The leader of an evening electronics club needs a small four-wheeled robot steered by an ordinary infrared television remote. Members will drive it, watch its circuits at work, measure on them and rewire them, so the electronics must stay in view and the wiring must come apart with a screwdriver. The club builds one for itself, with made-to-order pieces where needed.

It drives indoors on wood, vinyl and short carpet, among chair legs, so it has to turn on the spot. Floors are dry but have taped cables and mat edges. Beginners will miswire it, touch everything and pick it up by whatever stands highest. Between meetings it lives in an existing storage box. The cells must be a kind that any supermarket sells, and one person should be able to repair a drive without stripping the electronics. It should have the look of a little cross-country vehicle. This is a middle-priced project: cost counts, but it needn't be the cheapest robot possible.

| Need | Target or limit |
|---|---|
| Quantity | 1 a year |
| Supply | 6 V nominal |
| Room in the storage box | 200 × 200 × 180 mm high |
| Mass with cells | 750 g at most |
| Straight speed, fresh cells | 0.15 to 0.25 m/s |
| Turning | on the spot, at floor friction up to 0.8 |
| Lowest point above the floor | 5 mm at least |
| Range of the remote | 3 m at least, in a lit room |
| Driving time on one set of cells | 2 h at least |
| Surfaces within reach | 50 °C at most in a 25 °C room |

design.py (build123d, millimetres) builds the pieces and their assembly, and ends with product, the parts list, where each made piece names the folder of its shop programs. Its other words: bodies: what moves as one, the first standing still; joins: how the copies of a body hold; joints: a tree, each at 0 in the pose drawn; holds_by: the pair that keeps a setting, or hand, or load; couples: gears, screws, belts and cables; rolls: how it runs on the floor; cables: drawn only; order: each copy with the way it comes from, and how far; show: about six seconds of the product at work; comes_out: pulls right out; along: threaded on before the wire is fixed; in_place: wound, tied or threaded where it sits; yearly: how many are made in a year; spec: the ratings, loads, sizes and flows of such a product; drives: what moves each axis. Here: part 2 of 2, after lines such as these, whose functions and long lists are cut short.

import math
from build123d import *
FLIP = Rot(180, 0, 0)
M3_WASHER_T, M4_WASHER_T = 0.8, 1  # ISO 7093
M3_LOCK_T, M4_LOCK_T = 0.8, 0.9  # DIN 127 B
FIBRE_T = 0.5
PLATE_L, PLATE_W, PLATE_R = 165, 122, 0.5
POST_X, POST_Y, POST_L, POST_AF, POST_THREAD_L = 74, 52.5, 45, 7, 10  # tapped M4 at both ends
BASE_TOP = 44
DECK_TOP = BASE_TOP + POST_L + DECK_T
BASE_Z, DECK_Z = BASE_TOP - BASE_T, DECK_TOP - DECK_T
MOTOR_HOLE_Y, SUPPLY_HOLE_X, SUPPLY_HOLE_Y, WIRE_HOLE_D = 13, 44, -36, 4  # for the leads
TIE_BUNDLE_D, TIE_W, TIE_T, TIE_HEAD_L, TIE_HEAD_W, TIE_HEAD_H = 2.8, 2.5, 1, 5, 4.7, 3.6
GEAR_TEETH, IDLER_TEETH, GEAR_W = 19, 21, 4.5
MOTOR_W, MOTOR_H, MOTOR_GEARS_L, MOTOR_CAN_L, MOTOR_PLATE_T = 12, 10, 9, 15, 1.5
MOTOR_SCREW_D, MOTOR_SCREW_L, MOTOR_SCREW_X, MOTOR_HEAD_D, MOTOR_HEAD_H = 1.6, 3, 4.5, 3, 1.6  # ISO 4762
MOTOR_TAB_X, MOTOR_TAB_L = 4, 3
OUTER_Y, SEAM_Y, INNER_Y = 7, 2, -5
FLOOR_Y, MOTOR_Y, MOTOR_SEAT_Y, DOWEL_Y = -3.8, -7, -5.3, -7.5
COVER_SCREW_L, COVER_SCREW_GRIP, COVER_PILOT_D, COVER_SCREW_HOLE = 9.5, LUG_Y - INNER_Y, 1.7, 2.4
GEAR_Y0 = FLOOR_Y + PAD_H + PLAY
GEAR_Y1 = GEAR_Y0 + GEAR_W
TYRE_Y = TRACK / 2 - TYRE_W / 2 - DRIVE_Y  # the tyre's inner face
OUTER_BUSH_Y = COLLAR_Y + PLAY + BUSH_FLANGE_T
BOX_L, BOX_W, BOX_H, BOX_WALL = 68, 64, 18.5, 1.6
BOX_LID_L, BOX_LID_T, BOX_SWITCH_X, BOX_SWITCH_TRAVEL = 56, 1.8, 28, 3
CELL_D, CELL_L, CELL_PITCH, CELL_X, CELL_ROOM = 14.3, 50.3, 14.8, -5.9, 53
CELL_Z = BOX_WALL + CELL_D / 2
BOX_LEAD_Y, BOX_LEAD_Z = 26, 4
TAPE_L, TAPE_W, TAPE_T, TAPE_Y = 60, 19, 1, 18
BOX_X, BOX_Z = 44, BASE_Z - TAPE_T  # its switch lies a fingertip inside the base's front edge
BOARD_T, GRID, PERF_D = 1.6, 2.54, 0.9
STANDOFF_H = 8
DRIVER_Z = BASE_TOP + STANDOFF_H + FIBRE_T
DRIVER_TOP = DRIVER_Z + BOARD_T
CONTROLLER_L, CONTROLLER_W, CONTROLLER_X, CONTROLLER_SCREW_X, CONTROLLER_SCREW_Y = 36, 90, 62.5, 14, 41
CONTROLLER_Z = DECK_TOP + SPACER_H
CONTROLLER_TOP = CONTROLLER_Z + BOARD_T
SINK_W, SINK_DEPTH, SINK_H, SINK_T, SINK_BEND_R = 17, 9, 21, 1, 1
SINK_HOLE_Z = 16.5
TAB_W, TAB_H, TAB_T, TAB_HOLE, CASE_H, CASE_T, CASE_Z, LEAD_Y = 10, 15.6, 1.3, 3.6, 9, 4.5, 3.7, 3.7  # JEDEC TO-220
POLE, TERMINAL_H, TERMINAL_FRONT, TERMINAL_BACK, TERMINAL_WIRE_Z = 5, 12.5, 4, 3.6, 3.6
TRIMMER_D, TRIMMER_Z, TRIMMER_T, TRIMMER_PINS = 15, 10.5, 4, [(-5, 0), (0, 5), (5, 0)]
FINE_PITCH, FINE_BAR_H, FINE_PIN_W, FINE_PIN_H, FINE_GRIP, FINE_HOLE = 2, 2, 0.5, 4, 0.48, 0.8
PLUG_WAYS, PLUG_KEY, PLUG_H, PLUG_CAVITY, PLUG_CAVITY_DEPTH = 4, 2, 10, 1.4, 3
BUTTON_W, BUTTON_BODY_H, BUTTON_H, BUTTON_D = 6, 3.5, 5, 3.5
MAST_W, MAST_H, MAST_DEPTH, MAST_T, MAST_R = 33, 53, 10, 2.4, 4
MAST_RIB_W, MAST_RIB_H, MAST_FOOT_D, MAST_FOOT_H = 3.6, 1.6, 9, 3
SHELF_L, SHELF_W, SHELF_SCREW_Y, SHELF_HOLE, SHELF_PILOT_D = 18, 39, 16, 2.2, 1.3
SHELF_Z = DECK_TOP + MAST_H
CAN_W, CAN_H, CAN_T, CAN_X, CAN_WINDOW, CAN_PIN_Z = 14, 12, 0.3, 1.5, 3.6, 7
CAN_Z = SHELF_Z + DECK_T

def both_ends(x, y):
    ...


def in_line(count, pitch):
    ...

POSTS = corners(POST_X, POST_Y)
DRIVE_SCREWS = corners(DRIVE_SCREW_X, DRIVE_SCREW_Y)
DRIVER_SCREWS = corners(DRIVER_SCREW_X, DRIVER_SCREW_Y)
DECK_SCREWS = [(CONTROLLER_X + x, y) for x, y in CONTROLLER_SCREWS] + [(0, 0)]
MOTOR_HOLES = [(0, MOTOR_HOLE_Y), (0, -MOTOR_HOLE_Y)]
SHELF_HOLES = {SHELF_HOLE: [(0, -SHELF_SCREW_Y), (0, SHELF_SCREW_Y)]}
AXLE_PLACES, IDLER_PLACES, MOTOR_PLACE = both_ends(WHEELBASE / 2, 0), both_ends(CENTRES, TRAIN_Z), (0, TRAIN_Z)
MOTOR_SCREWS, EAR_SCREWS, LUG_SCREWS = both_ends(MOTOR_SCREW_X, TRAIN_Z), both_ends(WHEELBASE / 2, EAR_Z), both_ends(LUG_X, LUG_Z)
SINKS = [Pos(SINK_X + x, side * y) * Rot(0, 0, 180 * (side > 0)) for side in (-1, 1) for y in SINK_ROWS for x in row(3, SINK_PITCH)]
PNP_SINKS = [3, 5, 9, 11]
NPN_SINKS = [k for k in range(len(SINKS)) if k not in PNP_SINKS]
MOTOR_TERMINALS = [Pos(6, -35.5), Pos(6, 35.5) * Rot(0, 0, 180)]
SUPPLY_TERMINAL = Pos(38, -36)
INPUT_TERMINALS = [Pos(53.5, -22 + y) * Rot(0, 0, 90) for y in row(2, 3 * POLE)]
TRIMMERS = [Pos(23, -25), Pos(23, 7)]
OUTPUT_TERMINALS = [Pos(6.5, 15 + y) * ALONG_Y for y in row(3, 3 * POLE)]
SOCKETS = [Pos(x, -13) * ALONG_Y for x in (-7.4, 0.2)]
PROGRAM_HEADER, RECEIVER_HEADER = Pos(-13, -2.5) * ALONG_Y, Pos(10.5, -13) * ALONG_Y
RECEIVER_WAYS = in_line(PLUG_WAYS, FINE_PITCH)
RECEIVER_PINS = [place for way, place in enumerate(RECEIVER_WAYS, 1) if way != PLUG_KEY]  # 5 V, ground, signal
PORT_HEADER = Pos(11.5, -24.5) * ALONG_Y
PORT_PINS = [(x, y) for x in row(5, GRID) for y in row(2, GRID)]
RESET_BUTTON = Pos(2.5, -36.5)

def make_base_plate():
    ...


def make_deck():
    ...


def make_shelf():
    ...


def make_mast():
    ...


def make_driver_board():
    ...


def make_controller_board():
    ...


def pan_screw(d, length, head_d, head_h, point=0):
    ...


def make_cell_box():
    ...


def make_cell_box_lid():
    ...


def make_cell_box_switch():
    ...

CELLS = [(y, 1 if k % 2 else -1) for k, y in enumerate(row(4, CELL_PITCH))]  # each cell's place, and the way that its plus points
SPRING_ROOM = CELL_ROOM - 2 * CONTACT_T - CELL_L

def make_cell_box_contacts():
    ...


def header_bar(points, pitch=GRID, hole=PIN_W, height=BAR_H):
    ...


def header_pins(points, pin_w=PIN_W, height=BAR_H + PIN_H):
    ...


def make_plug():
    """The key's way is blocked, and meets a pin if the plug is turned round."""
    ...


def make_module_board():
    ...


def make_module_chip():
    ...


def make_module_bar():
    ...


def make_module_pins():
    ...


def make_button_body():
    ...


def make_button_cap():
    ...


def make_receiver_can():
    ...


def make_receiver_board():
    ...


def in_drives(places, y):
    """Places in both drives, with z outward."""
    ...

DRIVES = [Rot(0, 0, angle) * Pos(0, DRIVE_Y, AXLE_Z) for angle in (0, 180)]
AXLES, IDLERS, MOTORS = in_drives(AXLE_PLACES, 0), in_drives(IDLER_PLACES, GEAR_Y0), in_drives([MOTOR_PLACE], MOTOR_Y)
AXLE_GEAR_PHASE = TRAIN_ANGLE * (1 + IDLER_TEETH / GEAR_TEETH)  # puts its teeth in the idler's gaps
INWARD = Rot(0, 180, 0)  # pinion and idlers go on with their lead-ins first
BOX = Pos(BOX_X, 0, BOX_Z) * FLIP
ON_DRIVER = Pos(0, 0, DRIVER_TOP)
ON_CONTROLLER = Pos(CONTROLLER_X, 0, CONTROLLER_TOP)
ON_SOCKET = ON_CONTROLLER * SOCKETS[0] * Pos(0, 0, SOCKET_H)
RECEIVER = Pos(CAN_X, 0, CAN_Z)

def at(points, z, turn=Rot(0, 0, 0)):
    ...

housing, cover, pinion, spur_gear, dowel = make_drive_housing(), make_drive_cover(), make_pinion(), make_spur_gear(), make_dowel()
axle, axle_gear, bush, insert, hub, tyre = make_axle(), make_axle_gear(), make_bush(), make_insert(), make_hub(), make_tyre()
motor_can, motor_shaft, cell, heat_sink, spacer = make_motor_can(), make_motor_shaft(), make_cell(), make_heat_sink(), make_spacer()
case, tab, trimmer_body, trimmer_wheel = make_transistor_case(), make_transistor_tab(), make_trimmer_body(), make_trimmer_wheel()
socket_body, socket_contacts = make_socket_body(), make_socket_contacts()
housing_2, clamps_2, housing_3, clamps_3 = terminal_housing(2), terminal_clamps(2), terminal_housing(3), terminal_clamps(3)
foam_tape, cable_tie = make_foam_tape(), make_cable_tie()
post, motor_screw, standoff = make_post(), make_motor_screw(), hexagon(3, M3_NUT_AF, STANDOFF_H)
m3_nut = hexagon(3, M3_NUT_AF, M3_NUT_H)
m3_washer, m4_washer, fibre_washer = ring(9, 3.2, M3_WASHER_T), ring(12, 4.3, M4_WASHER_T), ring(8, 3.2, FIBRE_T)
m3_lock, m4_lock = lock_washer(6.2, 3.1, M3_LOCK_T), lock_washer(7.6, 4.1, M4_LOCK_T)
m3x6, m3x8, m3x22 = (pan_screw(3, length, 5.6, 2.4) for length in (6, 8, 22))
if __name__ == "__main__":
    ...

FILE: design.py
    m4x10 = pan_screw(4, 10, 8, 3.1)
    cover_screw, shelf_screw = pan_screw(2.2, COVER_SCREW_L, 4.2, 1.8, 1.8), pan_screw(1.7, 8, 3.2, 1.4, 1.4)
    three_poles = [ON_DRIVER * place for place in INPUT_TERMINALS] + [ON_CONTROLLER * place for place in OUTPUT_TERMINALS]
    mast_bar_top = DECK_TOP + MAST_FOOT_H + MAST_T

    assembly = Compound(children=[
        Pos(0, 0, BASE_Z) * make_base_plate(),  # Base plate-1
        Pos(0, 0, DECK_Z) * make_deck(),  # Deck-1
        *[place * post for place in at(POSTS, BASE_TOP)],  # Post
        *[place * m4_washer for place in at(POSTS, BASE_Z, FLIP) + at(POSTS, DECK_TOP)],  # Post washer
        *[place * m4_lock for place in at(POSTS, BASE_Z - M4_WASHER_T, FLIP) + at(POSTS, DECK_TOP + M4_WASHER_T)],  # Post lock washer
        *[place * m4x10 for place in at(POSTS, BASE_Z - M4_WASHER_T - M4_LOCK_T, FLIP) + at(POSTS, DECK_TOP + M4_WASHER_T + M4_LOCK_T)],  # Post screw

        *[place * housing for place in DRIVES],  # Drive housing
        *[place * cover for place in DRIVES],  # Drive cover
        *[place * FLIP * cover_screw for place in in_drives(EAR_SCREWS, SEAM_Y - COVER_SCREW_GRIP) + in_drives(LUG_SCREWS, INNER_Y)],  # Cover screw
        *[place * insert for place in at(DRIVE_SCREWS, BASE_Z)],  # Drive nut
        *[place * m3_lock for place in at(DRIVE_SCREWS, BASE_TOP)],  # Drive lock washer
        *[place * m3x8 for place in at(DRIVE_SCREWS, BASE_TOP + M3_LOCK_T)],  # Drive screw
        *[place * motor_can for place in MOTORS],  # Motor can
        *[place * motor_shaft for place in MOTORS],  # Motor shaft
        *[place * motor_screw for place in in_drives(MOTOR_SCREWS, MOTOR_SEAT_Y)],  # Motor screw
        *[place * INWARD * pinion for place in in_drives([MOTOR_PLACE], GEAR_Y1)],  # Pinion
        *[place * dowel for place in in_drives(IDLER_PLACES, DOWEL_Y)],  # Dowel
        *[place * INWARD * spur_gear for place in in_drives(IDLER_PLACES, GEAR_Y1)],  # Spur gear
        *[place * axle for place in AXLES],  # Axle
        *[place * Pos(0, 0, GEAR_Y0) * Rot(0, 0, 180 + end * AXLE_GEAR_PHASE) * axle_gear for place, end in zip(AXLES, (1, -1, 1, -1))],  # Axle gear
        *[place * seat * bush for seat in (Pos(0, 0, FLOOR_Y), Pos(0, 0, OUTER_BUSH_Y) * FLIP) for place in AXLES],  # Bush
        *[place * Pos(0, 0, TYRE_Y) * hub for place in AXLES],  # Hub
        *[place * Pos(0, 0, TYRE_Y) * tyre for place in AXLES],  # Tyre

        BOX * make_cell_box(),  # Cell box-1
        BOX * make_cell_box_contacts(),  # Cell contacts-1
        BOX * make_cell_box_switch(),  # Main switch-1
        BOX * make_cell_box_lid(),  # Cell box lid-1
        *[BOX * Pos(CELL_X - way * (CELL_L - SPRING_ROOM) / 2, y, CELL_Z) * Rot(0, 90 * way, 0) * cell for y, way in CELLS],  # Cell
        *[Pos(BOX_X, y, BOX_Z) * foam_tape for y in (-TAPE_Y, TAPE_Y)],  # Foam tape
        *[place * cable_tie for place in at(MOTOR_HOLES, BASE_Z - TIE_HEAD_W / 2, Rot(90, 0, 0))],  # Cable tie

        *[place * standoff for place in at(DRIVER_SCREWS, BASE_TOP)],  # Standoff
        *[place * m3_washer for place in at(DRIVER_SCREWS, BASE_Z, FLIP)],  # Standoff washer
        *[place * m3_lock for place in at(DRIVER_SCREWS, BASE_Z - M3_WASHER_T, FLIP)],  # Standoff lock washer
        *[place * m3x8 for place in at(DRIVER_SCREWS, BASE_Z - M3_WASHER_T - M3_LOCK_T, FLIP)],  # Standoff screw
        *[place * fibre_washer for z in (DRIVER_Z - FIBRE_T, DRIVER_TOP) for place in at(DRIVER_SCREWS, z)],  # Fibre washer
        *[place * m3x6 for place in at(DRIVER_SCREWS, DRIVER_TOP + FIBRE_T)],  # Board screw
        Pos(0, 0, DRIVER_Z) * make_driver_board(),  # Driver board-1
        *[ON_DRIVER * place * heat_sink for place in SINKS],  # Heat sink
        *[ON_DRIVER * SINKS[k] * case for k in NPN_SINKS],  # NPN case
        *[ON_DRIVER * SINKS[k] * tab for k in NPN_SINKS],  # NPN transistor
        *[ON_DRIVER * SINKS[k] * case for k in PNP_SINKS],  # PNP case
        *[ON_DRIVER * SINKS[k] * tab for k in PNP_SINKS],  # PNP transistor
        *[ON_DRIVER * place * Pos(0, SINK_T + TAB_T, SINK_HOLE_Z) * Rot(-90, 0, 0) * m3x8 for place in SINKS],  # Sink screw
        *[ON_DRIVER * place * Pos(0, 0, SINK_HOLE_Z) * Rot(90, 0, 0) * m3_nut for place in SINKS],  # Sink nut
        *[ON_DRIVER * place * housing_2 for place in MOTOR_TERMINALS],  # Motor terminal housing
        *[ON_DRIVER * place * clamps_2 for place in MOTOR_TERMINALS],  # Motor terminal
        ON_DRIVER * SUPPLY_TERMINAL * housing_2,  # Supply terminal housing-1
        ON_DRIVER * SUPPLY_TERMINAL * clamps_2,  # Supply terminal-1
        *[place * housing_3 for place in three_poles],  # Signal terminal housing
        *[place * clamps_3 for place in three_poles],  # Signal terminal
        *[ON_DRIVER * place * trimmer_body for place in TRIMMERS],  # Trimmer
        *[ON_DRIVER * place * Pos(0, 0, TRIMMER_Z) * trimmer_wheel for place in TRIMMERS],  # Trimmer wheel

        *[place * m3x22 for place in at(DECK_SCREWS, DECK_Z - M3_WASHER_T, FLIP)],  # Deck screw
        *[place * m3_washer for place in at(DECK_SCREWS, DECK_Z - M3_WASHER_T) + at(DECK_SCREWS[:4], CONTROLLER_TOP) + at(DECK_SCREWS[4:], mast_bar_top)],  # Deck washer
        *[place * m3_nut for place in at(DECK_SCREWS[:4], CONTROLLER_TOP + M3_WASHER_T) + at(DECK_SCREWS[4:], mast_bar_top + M3_WASHER_T)],  # Deck nut
        *[place * spacer for place in at(DECK_SCREWS[:4], DECK_TOP)],  # Spacer
        Pos(CONTROLLER_X, 0, CONTROLLER_Z) * make_controller_board(),  # Controller board-1
        *[ON_CONTROLLER * place * socket_body for place in SOCKETS],  # Socket body
        *[ON_CONTROLLER * place * socket_contacts for place in SOCKETS],  # Socket
        ON_CONTROLLER * PROGRAM_HEADER * header_bar(in_line(3, GRID)),  # Header bar-1
        ON_CONTROLLER * PROGRAM_HEADER * header_pins(in_line(3, GRID)),  # Header-1
        ON_CONTROLLER * RECEIVER_HEADER * header_bar(RECEIVER_WAYS, FINE_PITCH, FINE_GRIP, FINE_BAR_H),  # Receiver header bar-1
        ON_CONTROLLER * RECEIVER_HEADER * header_pins(RECEIVER_PINS, FINE_PIN_W, FINE_BAR_H + FINE_PIN_H),  # Receiver header-1
        ON_CONTROLLER * PORT_HEADER * header_bar(PORT_PINS),  # Port header bar-1
        ON_CONTROLLER * PORT_HEADER * header_pins(PORT_PINS),  # Port header-1
        ON_CONTROLLER * RECEIVER_HEADER * Pos(0, 0, FINE_BAR_H) * make_plug(),  # Receiver plug-1
        ON_CONTROLLER * RESET_BUTTON * make_button_body(),  # Reset switch-1
        ON_CONTROLLER * RESET_BUTTON * make_button_cap(),  # Reset button-1
        ON_SOCKET * make_module_board(),  # Module-1
        ON_SOCKET * make_module_chip(),  # Module chip-1
        ON_SOCKET * make_module_bar(),  # Module bar-1
        ON_SOCKET * make_module_pins(),  # Module pins-1

        Pos(0, 0, DECK_TOP) * make_mast(),  # Mast-1
        Pos(0, 0, SHELF_Z) * make_shelf(),  # Shelf-1
        *[place * shelf_screw for place in at(SHELF_HOLES[SHELF_HOLE], CAN_Z)],  # Shelf screw
        RECEIVER * make_receiver_can(),  # Receiver can-1
        RECEIVER * make_receiver_board(),  # Receiver-1
    ])


# ---------------------------------------------------------------- product

def copies(name, *numbers):
    return [f"{name}-{k}" for k in numbers]


def span(name, first, last):
    return copies(name, *range(first, last + 1))


def put(names, way=None, travel=0):
    return {"put": names, "from": list(way), "travel": travel} if way else {"put": names}


def unit(name, material, finish, grams, **more):
    return {"bought": name, "material": material, "finish": finish, "grams": grams, **more}


ABOVE, BELOW = (0, 0, 1), (0, 0, -1)
WHEELS = ["left front", "left rear", "right rear", "right front"]
SIDES = ["left", "right"]
HEADERS = ["Header", "Receiver header", "Port header"]
MOTOR = "micro metal gear motor N20, 6 V, 100 rpm"
CELL_BOX = "cell box 4 x AA with lid and on-off switch, 6 V, 1 A"
NPN, PNP = "NPN power transistor TIP41C, TO-220, 6 A", "PNP power transistor TIP42C, TO-220, 6 A"
GREY_2, BLUE_2, GREY_3 = (f"terminal block, {poles} poles, pcb 5.00 mm, {colour}, 300 V, 10 A" for poles, colour in ((2, "grey"), (2, "blue"), (3, "grey")))
TRIMMER = "trimmer potentiometer 15 mm upright with thumbwheel, 10k"
HEADER_3, HEADER_10 = "male header strip 1x3, 2.54 mm pitch", "male header strip 2x5, 2.54 mm pitch"
KEYED_HEADER = "male header strip 1x4, 2.00 mm pitch, pin 2 left out as a key"
SOCKET = "pin header, female 1x14, 2.54 mm pitch, 8.5 mm high"
M3_WASHER, M3_LOCK = "large or penny washer ISO7093 M3, 9 x 0.8, zinc steel", "spring lock washer M3, DIN 127 B, 3.1 x 6.2 x 0.8"
RESET = "tactile switch 6 x 6 x 5, through-hole, 1.6 N"
BASIC_MODULE = "BASIC microcontroller module, 14-pin SIP, 4.5 to 5.5 V"
IR_MODULE = "infrared receiver module in a shield can, 38 kHz, 4.5 to 5.5 V, 3 pins"


def drive_steps(n):
    """Builds drive n (1 left, 2 right) aside. The cover carries axles and wheels, and comes off again with them."""
    out = 1 if n == 1 else -1
    outboard, inboard, pair, second_pair = (0, out, 0), (0, -out, 0), (2 * n - 1, 2 * n), (2 * n + 3, 2 * n + 4)
    steps = []
    for k in pair:
        steps += [{"group": f"axle {k}", "steps": [put([f"Axle-{k}"]), put([f"Axle gear-{k}"], inboard, 12)]},
                  {"group": f"wheel {k}", "steps": [put([f"Hub-{k}"]), put([f"Tyre-{k}"], inboard, 20)]}]
    steps += [{"group": f"cover {n}", "steps": [
        put([f"Drive cover-{n}"]),
        put(copies("Bush", *second_pair), inboard, 12),
        *(put([f"@axle {k}"], inboard, 32) for k in pair),
        *(put([f"@wheel {k}"], outboard, 20) for k in pair)]}]
    return steps + [{"group": f"drive {n}", "steps": [
        put([f"Drive housing-{n}"]),
        put(copies("Drive nut", *((3, 4) if n == 1 else (1, 2))), ABOVE, 10),
        put(copies("Bush", *pair), outboard, 12),
        put(copies("Dowel", *pair), outboard, 12),
        put([f"Motor can-{n}", f"Motor shaft-{n}"], inboard, 30),
        put(copies("Motor screw", *pair), outboard, 15),
        put([f"Pinion-{n}"], outboard, 10),
        put(copies("Spur gear", *pair), outboard, 10),
        put([f"@cover {n}"], outboard, 15),
        put(copies("Cover screw", *pair, *second_pair), inboard, 25)]}]


def transistor_names(k):
    kind, n = ("PNP", PNP_SINKS.index(k) + 1) if k in PNP_SINKS else ("NPN", NPN_SINKS.index(k) + 1)
    return [f"{kind} transistor-{n}", f"{kind} case-{n}"]


def sink_steps(k):
    way = 1 if k < len(SINKS) / 2 else -1
    return {"group": f"sink {k + 1}", "steps": [put([f"Heat sink-{k + 1}"]), put(transistor_names(k), (0, way, 0), 12),
                                                put([f"Sink screw-{k + 1}"], (0, way, 0), 15), put([f"Sink nut-{k + 1}"], (0, -way, 0), 10)]}


def terminal(name, k):
    return put([f"{name} terminal housing-{k}", f"{name} terminal-{k}"], ABOVE, 25)


def cable(d, finish, points):
    """A wire through points, each passed on the way from the one before to the one after."""
    points = [Vector(p) for p in points]
    legs = [(b - a).normalized() for a, b in zip(points, points[1:])]
    ways = [legs[0], *((a + b).normalized() for a, b in zip(legs, legs[1:])), legs[-1]]
    return {"d": d, "finish": finish, "through": [["frame", list(p), list(way)] for p, way in zip(points, ways)]}


def wire_end(place, pole):
    """A wire's way out of a terminal: from inside its clamp to a little before the mouth."""
    return [(place * Pos(pole, y, TERMINAL_WIRE_Z)).position for y in (0, -TERMINAL_FRONT - 1)]


def beside(points, shift):
    return [Vector(p) + Vector(shift) for p in points]


def motor_wire(side, way, finish):
    """From a bridge's terminal in a loop, back under the board and through the base to a tab, all outside the gears' room; way -1 is the motor's plus."""
    loop = RIGHT_MOTOR_LOOP if side < 0 else LEFT_MOTOR_LOOP
    x, y = -0.7 * way * side, side * MOTOR_HOLE_Y
    tab = (MOTORS[side < 0] * Pos(-way * (MOTOR_TAB_X + 0.6), 0, -MOTOR_GEARS_L - MOTOR_CAN_L - MOTOR_TAB_L / 2)).position
    return cable(WIRE_D, finish, [
        *wire_end(ON_DRIVER * MOTOR_TERMINALS[side > 0], way * side * POLE / 2), *beside(loop, (-0.5 * way, 0, -0.5 * way)),
        (x + 9, y + 14 * side, BASE_TOP + 4.5 - way * WIRE_D / 2), (x + 1, y + 5 * side, BASE_TOP + 4.8), (x, y, BASE_TOP), (x, y, BASE_Z), (x, y, BASE_Z - TIE_HEAD_W),
        (0.7 * tab.X, y + 3 * side, tab.Z + 1.5), tab - Vector(0, 3 * side, 0), tab])


def supply_wire(way, finish):
    """From the blue terminal in a loop, through the base, along the cell box and round its corner."""
    x, y, end = SUPPLY_HOLE_X, SUPPLY_HOLE_Y + 0.7 * way, BOX_X + BOX_L / 2
    lead_y, lead_z = -BOX_LEAD_Y - 0.7 * way, BOX_Z - BOX_LEAD_Z
    return cable(WIRE_D, finish, [
        *wire_end(ON_DRIVER * SUPPLY_TERMINAL, way * POLE / 2), *beside(SUPPLY_LOOP, (0, 0.8 * way, 0.3 * way)),
        (x, y - 5, BASE_TOP + 4.8), (x, y, BASE_TOP), (x, y, BASE_Z), (x + 6, y, lead_z - 1), (end - 10, y, lead_z - 1), (end + 1, y, lead_z),
        (end + 6 - 0.7 * way, (y + lead_y) / 2, lead_z), (end + 1, lead_y, lead_z), (end - 1.5, lead_y, lead_z)])


def link_wire(k, finish):
    """Pole k of the controller, counted from +y, round the deck's end to pole k of the driver."""
    top = wire_end(ON_CONTROLLER * OUTPUT_TERMINALS[2 - k // 3], (1 - k % 3) * POLE)
    foot = wire_end(ON_DRIVER * INPUT_TERMINALS[1 - k // 3], (1 - k % 3) * POLE)
    upper, lower = (27 - k * RIBBON_D, 8 - k * RIBBON_D) if k < 2 else (10 - k * RIBBON_D, -26 - k * RIBBON_D)
    edge = PLATE_L / 2
    return cable(RIBBON_D, finish, [*top, (edge + 1.5, (top[1].Y + upper) / 2, CONTROLLER_TOP + 1), (edge + 4, (2 * upper + lower) / 3, DECK_Z),
                                    (edge, lower, DECK_Z - 16), (edge - 12, (lower + foot[1].Y) / 2, DRIVER_TOP + 6), *foot[::-1]])


def receiver_wire(k):
    """One core of the ribbon: out of the can, down through the mast, round the module and into the plug."""
    pin, plug = Vector(CAN_X - CAN_W / 2 - 1.5, k * GRID, CAN_Z + CAN_PIN_Z), (ON_CONTROLLER * RECEIVER_HEADER * Pos(*RECEIVER_PINS[k + 1], FINE_BAR_H + PLUG_H)).position
    return cable(RIBBON_D, "#a9a9ad plastic", [pin, pin - Vector(3, 0.2 * k, 0), *(Vector(p) + Vector(across).normalized() * k * RIBBON_D for p, across in RIBBON),
                                               plug + Vector(-0.6, -0.3 * k, 2), plug - Vector(0, 0, 2)])


WIRE_D, RIBBON_D = 1.2, 1.1
RIGHT_MOTOR_LOOP = [(9, -48, 56), (15, -57, 53), (24, -61, 53), (30, -56, 53), (28, -47, 50), (28, -37, 48.5)]
LEFT_MOTOR_LOOP = [(8, 47, 61), (13, 52, 67), (20, 54, 66), (22, 54, 57), (19, 48, 50), (22, 37, 48.5)]
SUPPLY_LOOP = [(43, -46, 58), (51, -49, 58), (56, -53, 54), (51, -55, 49), (45, -49, 48)]
RIBBON = [((-15, 1, 151), (0, 1, 0)), ((-14, 1, 141), (0.5, 1, 0.4)), ((-5, 0, 128), (0.4, 0.6, 0.7)), ((18, -7, 117), (0.2, 0.2, 1)), ((42, -25, 112), (0, 0.2, 1)),
          ((54, -35, 110), (0, 0.2, 1)), ((62, -33, 112.5), (-0.3, 0.5, 0.8)), ((67, -21, 117), (-0.4, 0.9, 0)), ((69.5, -15, 118), (-0.2, 1, 0))]
CABLES = [
    *(motor_wire(side, way, finish) for side in (-1, 1) for way, finish in ((1, "black plastic"), (-1, "#d8323c plastic"))),
    supply_wire(-1, "#d8323c plastic"), supply_wire(1, "black plastic"),
    *(link_wire(k, "#b08c8c plastic" if k == 0 else "#a9a9ad plastic") for k in range(6)),
    *(receiver_wire(k) for k in (-1, 0, 1)),
]

product = {
    "name": "Four-wheeled infrared robot",
    "yearly": 1,
    "pieces": {
        "Base plate": {"folder": "base_plate", "material": "ABS", "finish": "#0a6fc2 plastic"},
        "Deck": {"folder": "deck", "material": "acrylic", "finish": "clear"},
        "Shelf": {"folder": "shelf", "material": "acrylic", "finish": "clear"},
        "Mast": {"folder": "mast", "material": "PA12", "finish": "black plastic"},
        "Spacer": {"folder": "spacer", "material": "PVC", "finish": "#e0c010 plastic"},
        "Drive housing": {"folder": "drive_housing", "material": "PA12", "finish": "black plastic"},
        "Drive cover": {"folder": "drive_cover", "material": "PA12", "finish": "black plastic"},
        "Pinion": {"folder": "pinion", "material": "brass C360", "finish": "brass"},
        "Spur gear": {"folder": "spur_gear", "material": "acetal (POM)", "finish": "white plastic"},
        "Axle gear": {"folder": "axle_gear", "material": "brass C360", "finish": "brass"},
        "Axle": {"folder": "axle", "material": "stainless steel 303", "finish": "stainless steel"},
        "Hub": {"folder": "hub", "material": "ABS", "finish": "chrome"},
        "Tyre": {"folder": "tyre", "material": "rubber NR", "finish": "black rubber"},
        "Heat sink": {"folder": "heat_sink", "material": "aluminium 5052-H32", "finish": "black anodised"},
        "Driver board": {"folder": "driver_board", "material": "FR4", "finish": "#d9952f plastic"},
        "Controller board": {"folder": "controller_board", "material": "FR4", "finish": "#d9952f plastic"},
        "Post": unit("aluminium hexagon spacer M4 x 45, hexagon 7, tapped at both ends, black anodised", "aluminium", "black anodised", 4.5,
                     threads=[{"male": False, "d": 4, "pitch": 0.7, "from": [0, 0, start], "to": [0, 0, end]} for start, end in ((0, POST_THREAD_L), (POST_L, POST_L - POST_THREAD_L))]),
        "Post washer": unit("large or penny washer ISO7093 M4, 12 x 1, zinc steel", "mild steel", "zinc steel", 0.77),
        "Post lock washer": unit("spring lock washer M4, DIN 127 B, 4.1 x 7.6 x 0.9", "zinc steel", "zinc steel", 0.19),
        "Post screw": {"bought": "ISO7045 M4x10", "finish": "zinc steel"},
        "Cover screw": {"bought": "TAPPING 2.2x9.5"},
        "Drive screw": {"bought": "ISO7045 M3x8", "finish": "zinc steel"},
        "Drive lock washer": unit(M3_LOCK, "zinc steel", "zinc steel", 0.11),
        "Drive nut": {"bought": "INSERT M3x4"},
        "Dowel": {"bought": "ISO2338 3x12"},
        "Bush": unit("flanged plain bush 4 x 5.5 x 4, flange 9.5, plastic", "filled pa6 with solid lubricant", "dark grey plastic", 0.12),
        "Motor screw": {"bought": "ISO4762 M1.6x3"},  # goes in with threadlocker
        "Motor can": unit(MOTOR, "steel", "zinc steel", 8.5, threads=[
            {"male": False, "d": MOTOR_SCREW_D, "pitch": 0.35, "from": [x, y, 0], "to": [x, y, -MOTOR_PLATE_T]} for x, y in both_ends(MOTOR_SCREW_X, 0)]),
        "Motor shaft": unit(MOTOR, "steel", "steel", 1.5),
        "Cell box": unit(CELL_BOX, "ABS", "white plastic", 27),
        "Cell contacts": unit(CELL_BOX, "spring steel, nickel plated", "nickel", 2, flexible=True),
        "Main switch": unit(CELL_BOX, "ABS", "black plastic", 0.1),
        "Cell box lid": unit(CELL_BOX, "ABS", "white plastic", 7.4),
        "Cell": {"bought": "CELL AA", "grams": 23},
        "Foam tape": unit("double-sided adhesive foam tape, 19 x 1", "foam", "white plastic", 0.15),
        "Cable tie": unit("cable tie 2.5 x 100, nylon, 80 N", "pa66", "natural white nylon", 0.1, flexible=True),
        "Standoff": unit("brass standoff M3 x 8, hexagon 5.5, tapped through", "brass", "brass", 1.41,
                         threads=[{"male": False, "d": 3, "pitch": 0.5, "from": [0, 0, z], "to": [0, 0, STANDOFF_H / 2]} for z in (0, STANDOFF_H)]),
        "Standoff washer": unit(M3_WASHER, "mild steel", "zinc steel", 0.35),
        "Standoff lock washer": unit(M3_LOCK, "zinc steel", "zinc steel", 0.11),
        "Standoff screw": {"bought": "ISO7045 M3x8"},
        "Board screw": {"bought": "ISO7045 M3x6", "finish": "brass"},
        "Fibre washer": unit("red fibre washer M3, 8 x 0.5", "vulcanised fibre", "#c8452a plastic", 0.03),
        "NPN transistor": unit(NPN, "copper, tinned", "tin", 1.5),
        "NPN case": unit(NPN, "epoxy", "black plastic", 0.5),
        "PNP transistor": unit(PNP, "copper, tinned", "tin", 1.5),
        "PNP case": unit(PNP, "epoxy", "black plastic", 0.5),
        "Sink screw": {"bought": "ISO7045 M3x8", "finish": "brass"},
        "Sink nut": {"bought": "ISO4032 M3", "finish": "brass"},
        "Motor terminal housing": unit(GREY_2, "pa66", "#b9b7b2 plastic", 0.7),
        "Motor terminal": unit(GREY_2, "brass, tinned", "tin", 1.2),
        "Supply terminal housing": unit(BLUE_2, "pa66", "#2a80dc plastic", 0.7),
        "Supply terminal": unit(BLUE_2, "brass, tinned", "tin", 1.2),
        "Signal terminal housing": unit(GREY_3, "pa66", "#92908d plastic", 1),
        "Signal terminal": unit(GREY_3, "brass, tinned", "tin", 1.8),
        "Trimmer": unit(TRIMMER, "pa66", "black plastic", 1.4),
        "Trimmer wheel": unit(TRIMMER, "pa66", "#e52d20 plastic", 0.5),
        "Deck screw": {"bought": "ISO7045 M3x22", "finish": "zinc steel"},
        "Deck washer": unit(M3_WASHER, "mild steel", "zinc steel", 0.35),
        "Deck nut": {"bought": "ISO4032 M3", "finish": "zinc steel"},
        "Socket body": unit(SOCKET, "pbt, glass-filled", "black plastic", 0.4),
        "Socket": unit(SOCKET, "phosphor bronze, tinned", "tin", 0.4),
        "Header bar": unit(HEADER_3, "pbt, glass-filled", "black plastic", 0.06),
        "Header": unit(HEADER_3, "brass, gold flash", "gold", 0.12),
        "Port header bar": unit(HEADER_10, "pbt, glass-filled", "black plastic", 0.2),
        "Port header": unit(HEADER_10, "brass, gold flash", "gold", 0.4),
        "Receiver header bar": unit(KEYED_HEADER, "pbt, glass-filled", "black plastic", 0.05),
        "Receiver header": unit(KEYED_HEADER, "brass, gold flash", "gold", 0.06),
        "Receiver plug": unit("crimp plug 1x4, 2.00 mm pitch, female, way 2 blocked as a key", "pa66, with bronze contacts", "black plastic", 0.25),
        "Reset switch": unit(RESET, "pa6", "black plastic", 0.25),
        "Reset button": unit(RESET, "pom", "#3a78cc plastic", 0.03),
        "Module": unit(BASIC_MODULE, "FR4", "#86c050 plastic", 1),
        "Module chip": unit(BASIC_MODULE, "epoxy", "#33509c plastic", 1),
        "Module bar": unit(BASIC_MODULE, "pbt, glass-filled", "black plastic", 0.4),
        "Module pins": unit(BASIC_MODULE, "brass, tinned", "tin", 0.7),
        "Shelf screw": {"bought": "TAPPING 1.7x8", "finish": "zinc steel"},
        "Receiver can": unit(IR_MODULE, "steel, tinned", "tin", 2.2),
        "Receiver": unit(IR_MODULE, "phenolic laminate", "#4a2418 plastic", 0.7),
    },
    "bodies": {
        "frame": ["Base plate-1"],
        **{f"{name} wheel": [f"{piece}-{k}" for piece in ("Axle", "Axle gear", "Hub", "Tyre")] for k, name in enumerate(WHEELS, 1)},
        **{f"{name} idler": [f"Spur gear-{k}"] for k, name in enumerate(WHEELS, 1)},
        **{f"{side} rotor": [f"Motor shaft-{n}", f"Pinion-{n}"] for n, side in enumerate(SIDES, 1)},
        **{f"{side} trimmer": [f"Trimmer wheel-{n}"] for n, side in enumerate(SIDES[::-1], 1)},
        "main switch": ["Main switch-1"],
        "cell lid": ["Cell box lid-1"],
        "reset": ["Reset button-1"],
    },
    "joins": [
        *([f"{name}-{k}", f"Axle-{k}", "press"] for k in range(1, 5) for name in ("Axle gear", "Hub")),
        *([f"Tyre-{k}", f"Hub-{k}", "clamp"] for k in range(1, 5)),
        *([f"Foam tape-{n}", other, "glue"] for n in (1, 2) for other in ("Base plate-1", "Cell box-1")),
        *([f"Bush-{k + more}", f"Drive {half}-{(k + 1) // 2}", "press"] for k in range(1, 5) for half, more in (("housing", 0), ("cover", 4))),
        *([f"Dowel-{k}", f"Drive housing-{(k + 1) // 2}", "press"] for k in range(1, 5)),
        *([f"Drive nut-{k}", f"Drive housing-{2 if k < 3 else 1}", "press"] for k in range(1, 5)),  # pressed in hot
        *([name, "Driver board-1", "solder"] for name in span("NPN transistor", 1, 8) + span("PNP transistor", 1, 4) + span("Motor terminal", 1, 2)
          + ["Supply terminal-1"] + span("Signal terminal", 1, 2) + span("Trimmer", 1, 2)),
        *([name, "Controller board-1", "solder"] for name in span("Signal terminal", 3, 5) + span("Socket", 1, 2) + [f"{header}-1" for header in HEADERS] + ["Reset switch-1"]),
        *([f"{header} bar-1", f"{header}-1", "press"] for header in HEADERS),
        *([f"Socket body-{n}", f"Socket-{n}", "press"] for n in (1, 2)),
        ["Module pins-1", "Socket-1", "press"],
        ["Receiver plug-1", "Receiver header-1", "press"],
        ["Receiver-1", "Receiver can-1", "solder"],
        ["Receiver can-1", "Shelf-1", "glue"],
    ],
    "joints": [
        *({"name": f"{name} wheel", "type": "hinge", "on": "frame", "moves": f"{name} wheel", "at": list(place.position), "axis": [0, 1, 0]} for name, place in zip(WHEELS, AXLES)),
        *({"name": f"{name} idler", "type": "hinge", "on": "frame", "moves": f"{name} idler", "at": list(place.position), "axis": [0, 1, 0]} for name, place in zip(WHEELS, IDLERS)),
        *({"name": f"{side} rotor", "type": "hinge", "on": "frame", "moves": f"{side} rotor", "at": list(place.position), "axis": [0, 1, 0]} for side, place in zip(SIDES, MOTORS)),
        *({"name": f"{side} trimmer", "type": "hinge", "on": "frame", "moves": f"{side} trimmer", "at": list((ON_DRIVER * place * Pos(0, 0, TRIMMER_Z)).position), "axis": [0, 1, 0],
           "range": [-125, 125], "holds_by": [f"Trimmer-{n}", f"Trimmer wheel-{n}"]} for n, (side, place) in enumerate(zip(SIDES[::-1], TRIMMERS), 1)),
        {"name": "main switch", "type": "slide", "on": "frame", "moves": "main switch", "at": [BOX_X + BOX_SWITCH_X, 0, BOX_Z - BOX_H], "axis": [0, -1, 0], "range": [0, BOX_SWITCH_TRAVEL]},
        {"name": "cell lid", "type": "slide", "on": "frame", "moves": "cell lid", "at": [BOX_X, 0, BOX_Z - BOX_H], "axis": [-1, 0, 0], "range": [0, BOX_L], "comes_out": True},
        {"name": "reset", "type": "slide", "on": "frame", "moves": "reset", "at": list((ON_CONTROLLER * RESET_BUTTON * Pos(0, 0, BUTTON_H)).position), "axis": [0, 0, -1], "range": [0, 0.25]},
    ],
    # Power runs from each motor's shaft through both idlers to the wheels; the front half is listed from the wheel back, where the drive is rated
    "couples": [couple for n, side, front, rear in ((1, "left", 1, 2), (2, "right", 4, 3)) for couple in (
        {"follows": f"{side} front idler", "drive": f"{side} front wheel", "ratio": -GEAR_TEETH / IDLER_TEETH, "between": [f"Spur gear-{front}", f"Axle gear-{front}"]},
        {"follows": f"{side} rotor", "drive": f"{side} front idler", "ratio": -IDLER_TEETH / GEAR_TEETH, "between": [f"Pinion-{n}", f"Spur gear-{front}"]},
        {"follows": f"{side} rear idler", "drive": f"{side} rotor", "ratio": -GEAR_TEETH / IDLER_TEETH, "between": [f"Spur gear-{rear}", f"Pinion-{n}"]},
        {"follows": f"{side} rear wheel", "drive": f"{side} rear idler", "ratio": -IDLER_TEETH / GEAR_TEETH, "between": [f"Axle gear-{rear}", f"Spur gear-{rear}"]})],
    # For both wheels of a side. The gearmotor is rated 30 mN m and stalls at 120 with 0.4 A, or at 85 on the 0.3 A that bridge and fuses pass; the train gives 88%
    "drives": [{"joint": f"{side} front wheel", "by": [f"Motor can-{n}", f"Motor shaft-{n}"], "rated": 0.026, "peak": 0.075, "speed": 480, "brake": False} for n, side in enumerate(SIDES, 1)],
    "rolls": {"along": [1, 0, 0], "wheels": [[f"{name} wheel", f"Tyre-{k}"] for k, name in enumerate(WHEELS, 1)]},
    # Rails: 6 V, 0.3 A running and 0.9 A at most with both motors stalled, from the four cells through the box's 1 A switch and the red and black pair
    #   to the blue terminal, a MOSFET against reversed cells and a 0.7 A resettable fuse;
    #   5 V, 0.1 A, from the driver board's step-up converter (6.6 V) and regulator to its logic, and through the thin pair to the controller and the receiver,
    #   which get 4.75 V as long as the cells give 3.
    # Right motor: right bridge (6 A transistors, 0.3 A stalled, a resettable fuse that holds 0.14 A and opens at 0.28), red and black pair from the near grey terminal.
    #   Left motor: likewise from the far one. Red goes to each motor's plus tab; as the motors face opposite ways, output A has red on the left and black on the right.
    # Enable and direction, two of each: the module's P0 to P3, four-core ribbon to the driver's signal terminals.
    # Receiver: three-core ribbon and keyed plug to the module's P7. Stop: the box's switch cuts both rails.
    "cables": CABLES,
    # Each motor gets its leads before it goes in, and the gears their grease before the cover closes; the other wires go in as their boards do
    "order": [
        *drive_steps(1), *drive_steps(2), *(sink_steps(k) for k in range(len(SINKS))),

        {"group": "driver", "steps": [
            put(["Driver board-1"]),
            *(put([f"@sink {k}"], ABOVE, 30) for k in range(1, len(SINKS) + 1)),
            terminal("Motor", 1), terminal("Motor", 2), terminal("Supply", 1), terminal("Signal", 1), terminal("Signal", 2),
            *(put([f"Trimmer-{n}", f"Trimmer wheel-{n}"], ABOVE, 30) for n in (1, 2))]},
        {"group": "controller", "steps": [
            put(["Controller board-1"]),
            put(["Reset switch-1", "Reset button-1"], ABOVE, 15),
            *(put([f"{header} bar-1", f"{header}-1"], ABOVE, 15) for header in HEADERS),
            *(put([f"Socket body-{n}", f"Socket-{n}"], ABOVE, 15) for n in (1, 2)),
            *(terminal("Signal", k) for k in (3, 4, 5))]},
        {"group": "deck", "steps": [
            put(["Deck-1"]),
            put(span("Deck washer", 1, 5), BELOW, 10),
            put(span("Deck screw", 1, 5), BELOW, 30),
            put(span("Spacer", 1, 4), ABOVE, 25),
            put(["@controller"], ABOVE, 25),
            put(["Mast-1"], ABOVE, 25),
            put(span("Deck washer", 6, 10), ABOVE, 20),
            put(span("Deck nut", 1, 5), ABOVE, 20),
            put(["Shelf-1"], ABOVE, 10),
            put(span("Shelf screw", 1, 2), ABOVE, 15),
            put(["Receiver can-1", "Receiver-1"], ABOVE, 15)]},
        put(["Base plate-1"]),
        put(["@drive 1"], BELOW, 30), put(["@drive 2"], BELOW, 30),
        put(span("Drive lock washer", 1, 4), ABOVE, 10),
        put(span("Drive screw", 1, 4), ABOVE, 15),
        {"put": span("Cable tie", 1, 2), "in_place": "tied"},  # too large for their holes, they take a pull on the motors' leads
        put(span("Foam tape", 1, 2), BELOW, 50),
        put(["Cell box-1", "Cell contacts-1", "Main switch-1"], BELOW, 50),
        put(span("Standoff", 1, 4), ABOVE, 10),
        put(span("Standoff washer", 1, 4), BELOW, 10),
        put(span("Standoff lock washer", 1, 4), BELOW, 10),
        put(span("Standoff screw", 1, 4), BELOW, 15),
        put(span("Fibre washer", 1, 4), ABOVE, 10),
        put(["@driver"], ABOVE, 30),
        put(span("Fibre washer", 5, 8), ABOVE, 30),
        put(span("Board screw", 1, 4), ABOVE, 30),
        put(span("Post", 1, 4), ABOVE, 15),
        put(span("Post washer", 1, 4), BELOW, 10),
        put(span("Post lock washer", 1, 4), BELOW, 10),
        put(span("Post screw", 1, 4), BELOW, 15),
        put(["@deck"], ABOVE, 30),
        put(span("Post washer", 5, 8), ABOVE, 15),
        put(span("Post lock washer", 5, 8), ABOVE, 15),
        put(span("Post screw", 5, 8), ABOVE, 15),
        put(["Module-1", "Module chip-1", "Module bar-1", "Module pins-1"], ABOVE, 20),
        put(["Receiver plug-1"], ABOVE, 20),
        *(put([name], BELOW, 50) for name in span("Cell", 1, 4)),
        put(["Cell box lid-1"], (-1, 0, 0), BOX_L),
    ],
    "show": [
        {"move": {"roll": 250}, "seconds": 2},
        {"light": True, "seconds": 0.5},
        {"move": {"roll": -100}, "seconds": 2.5},
        {"move": {"roll": 0}, "seconds": 1},
    ],
    "spec": {
        "grams": 630,
        "volts": 6,
    },
}
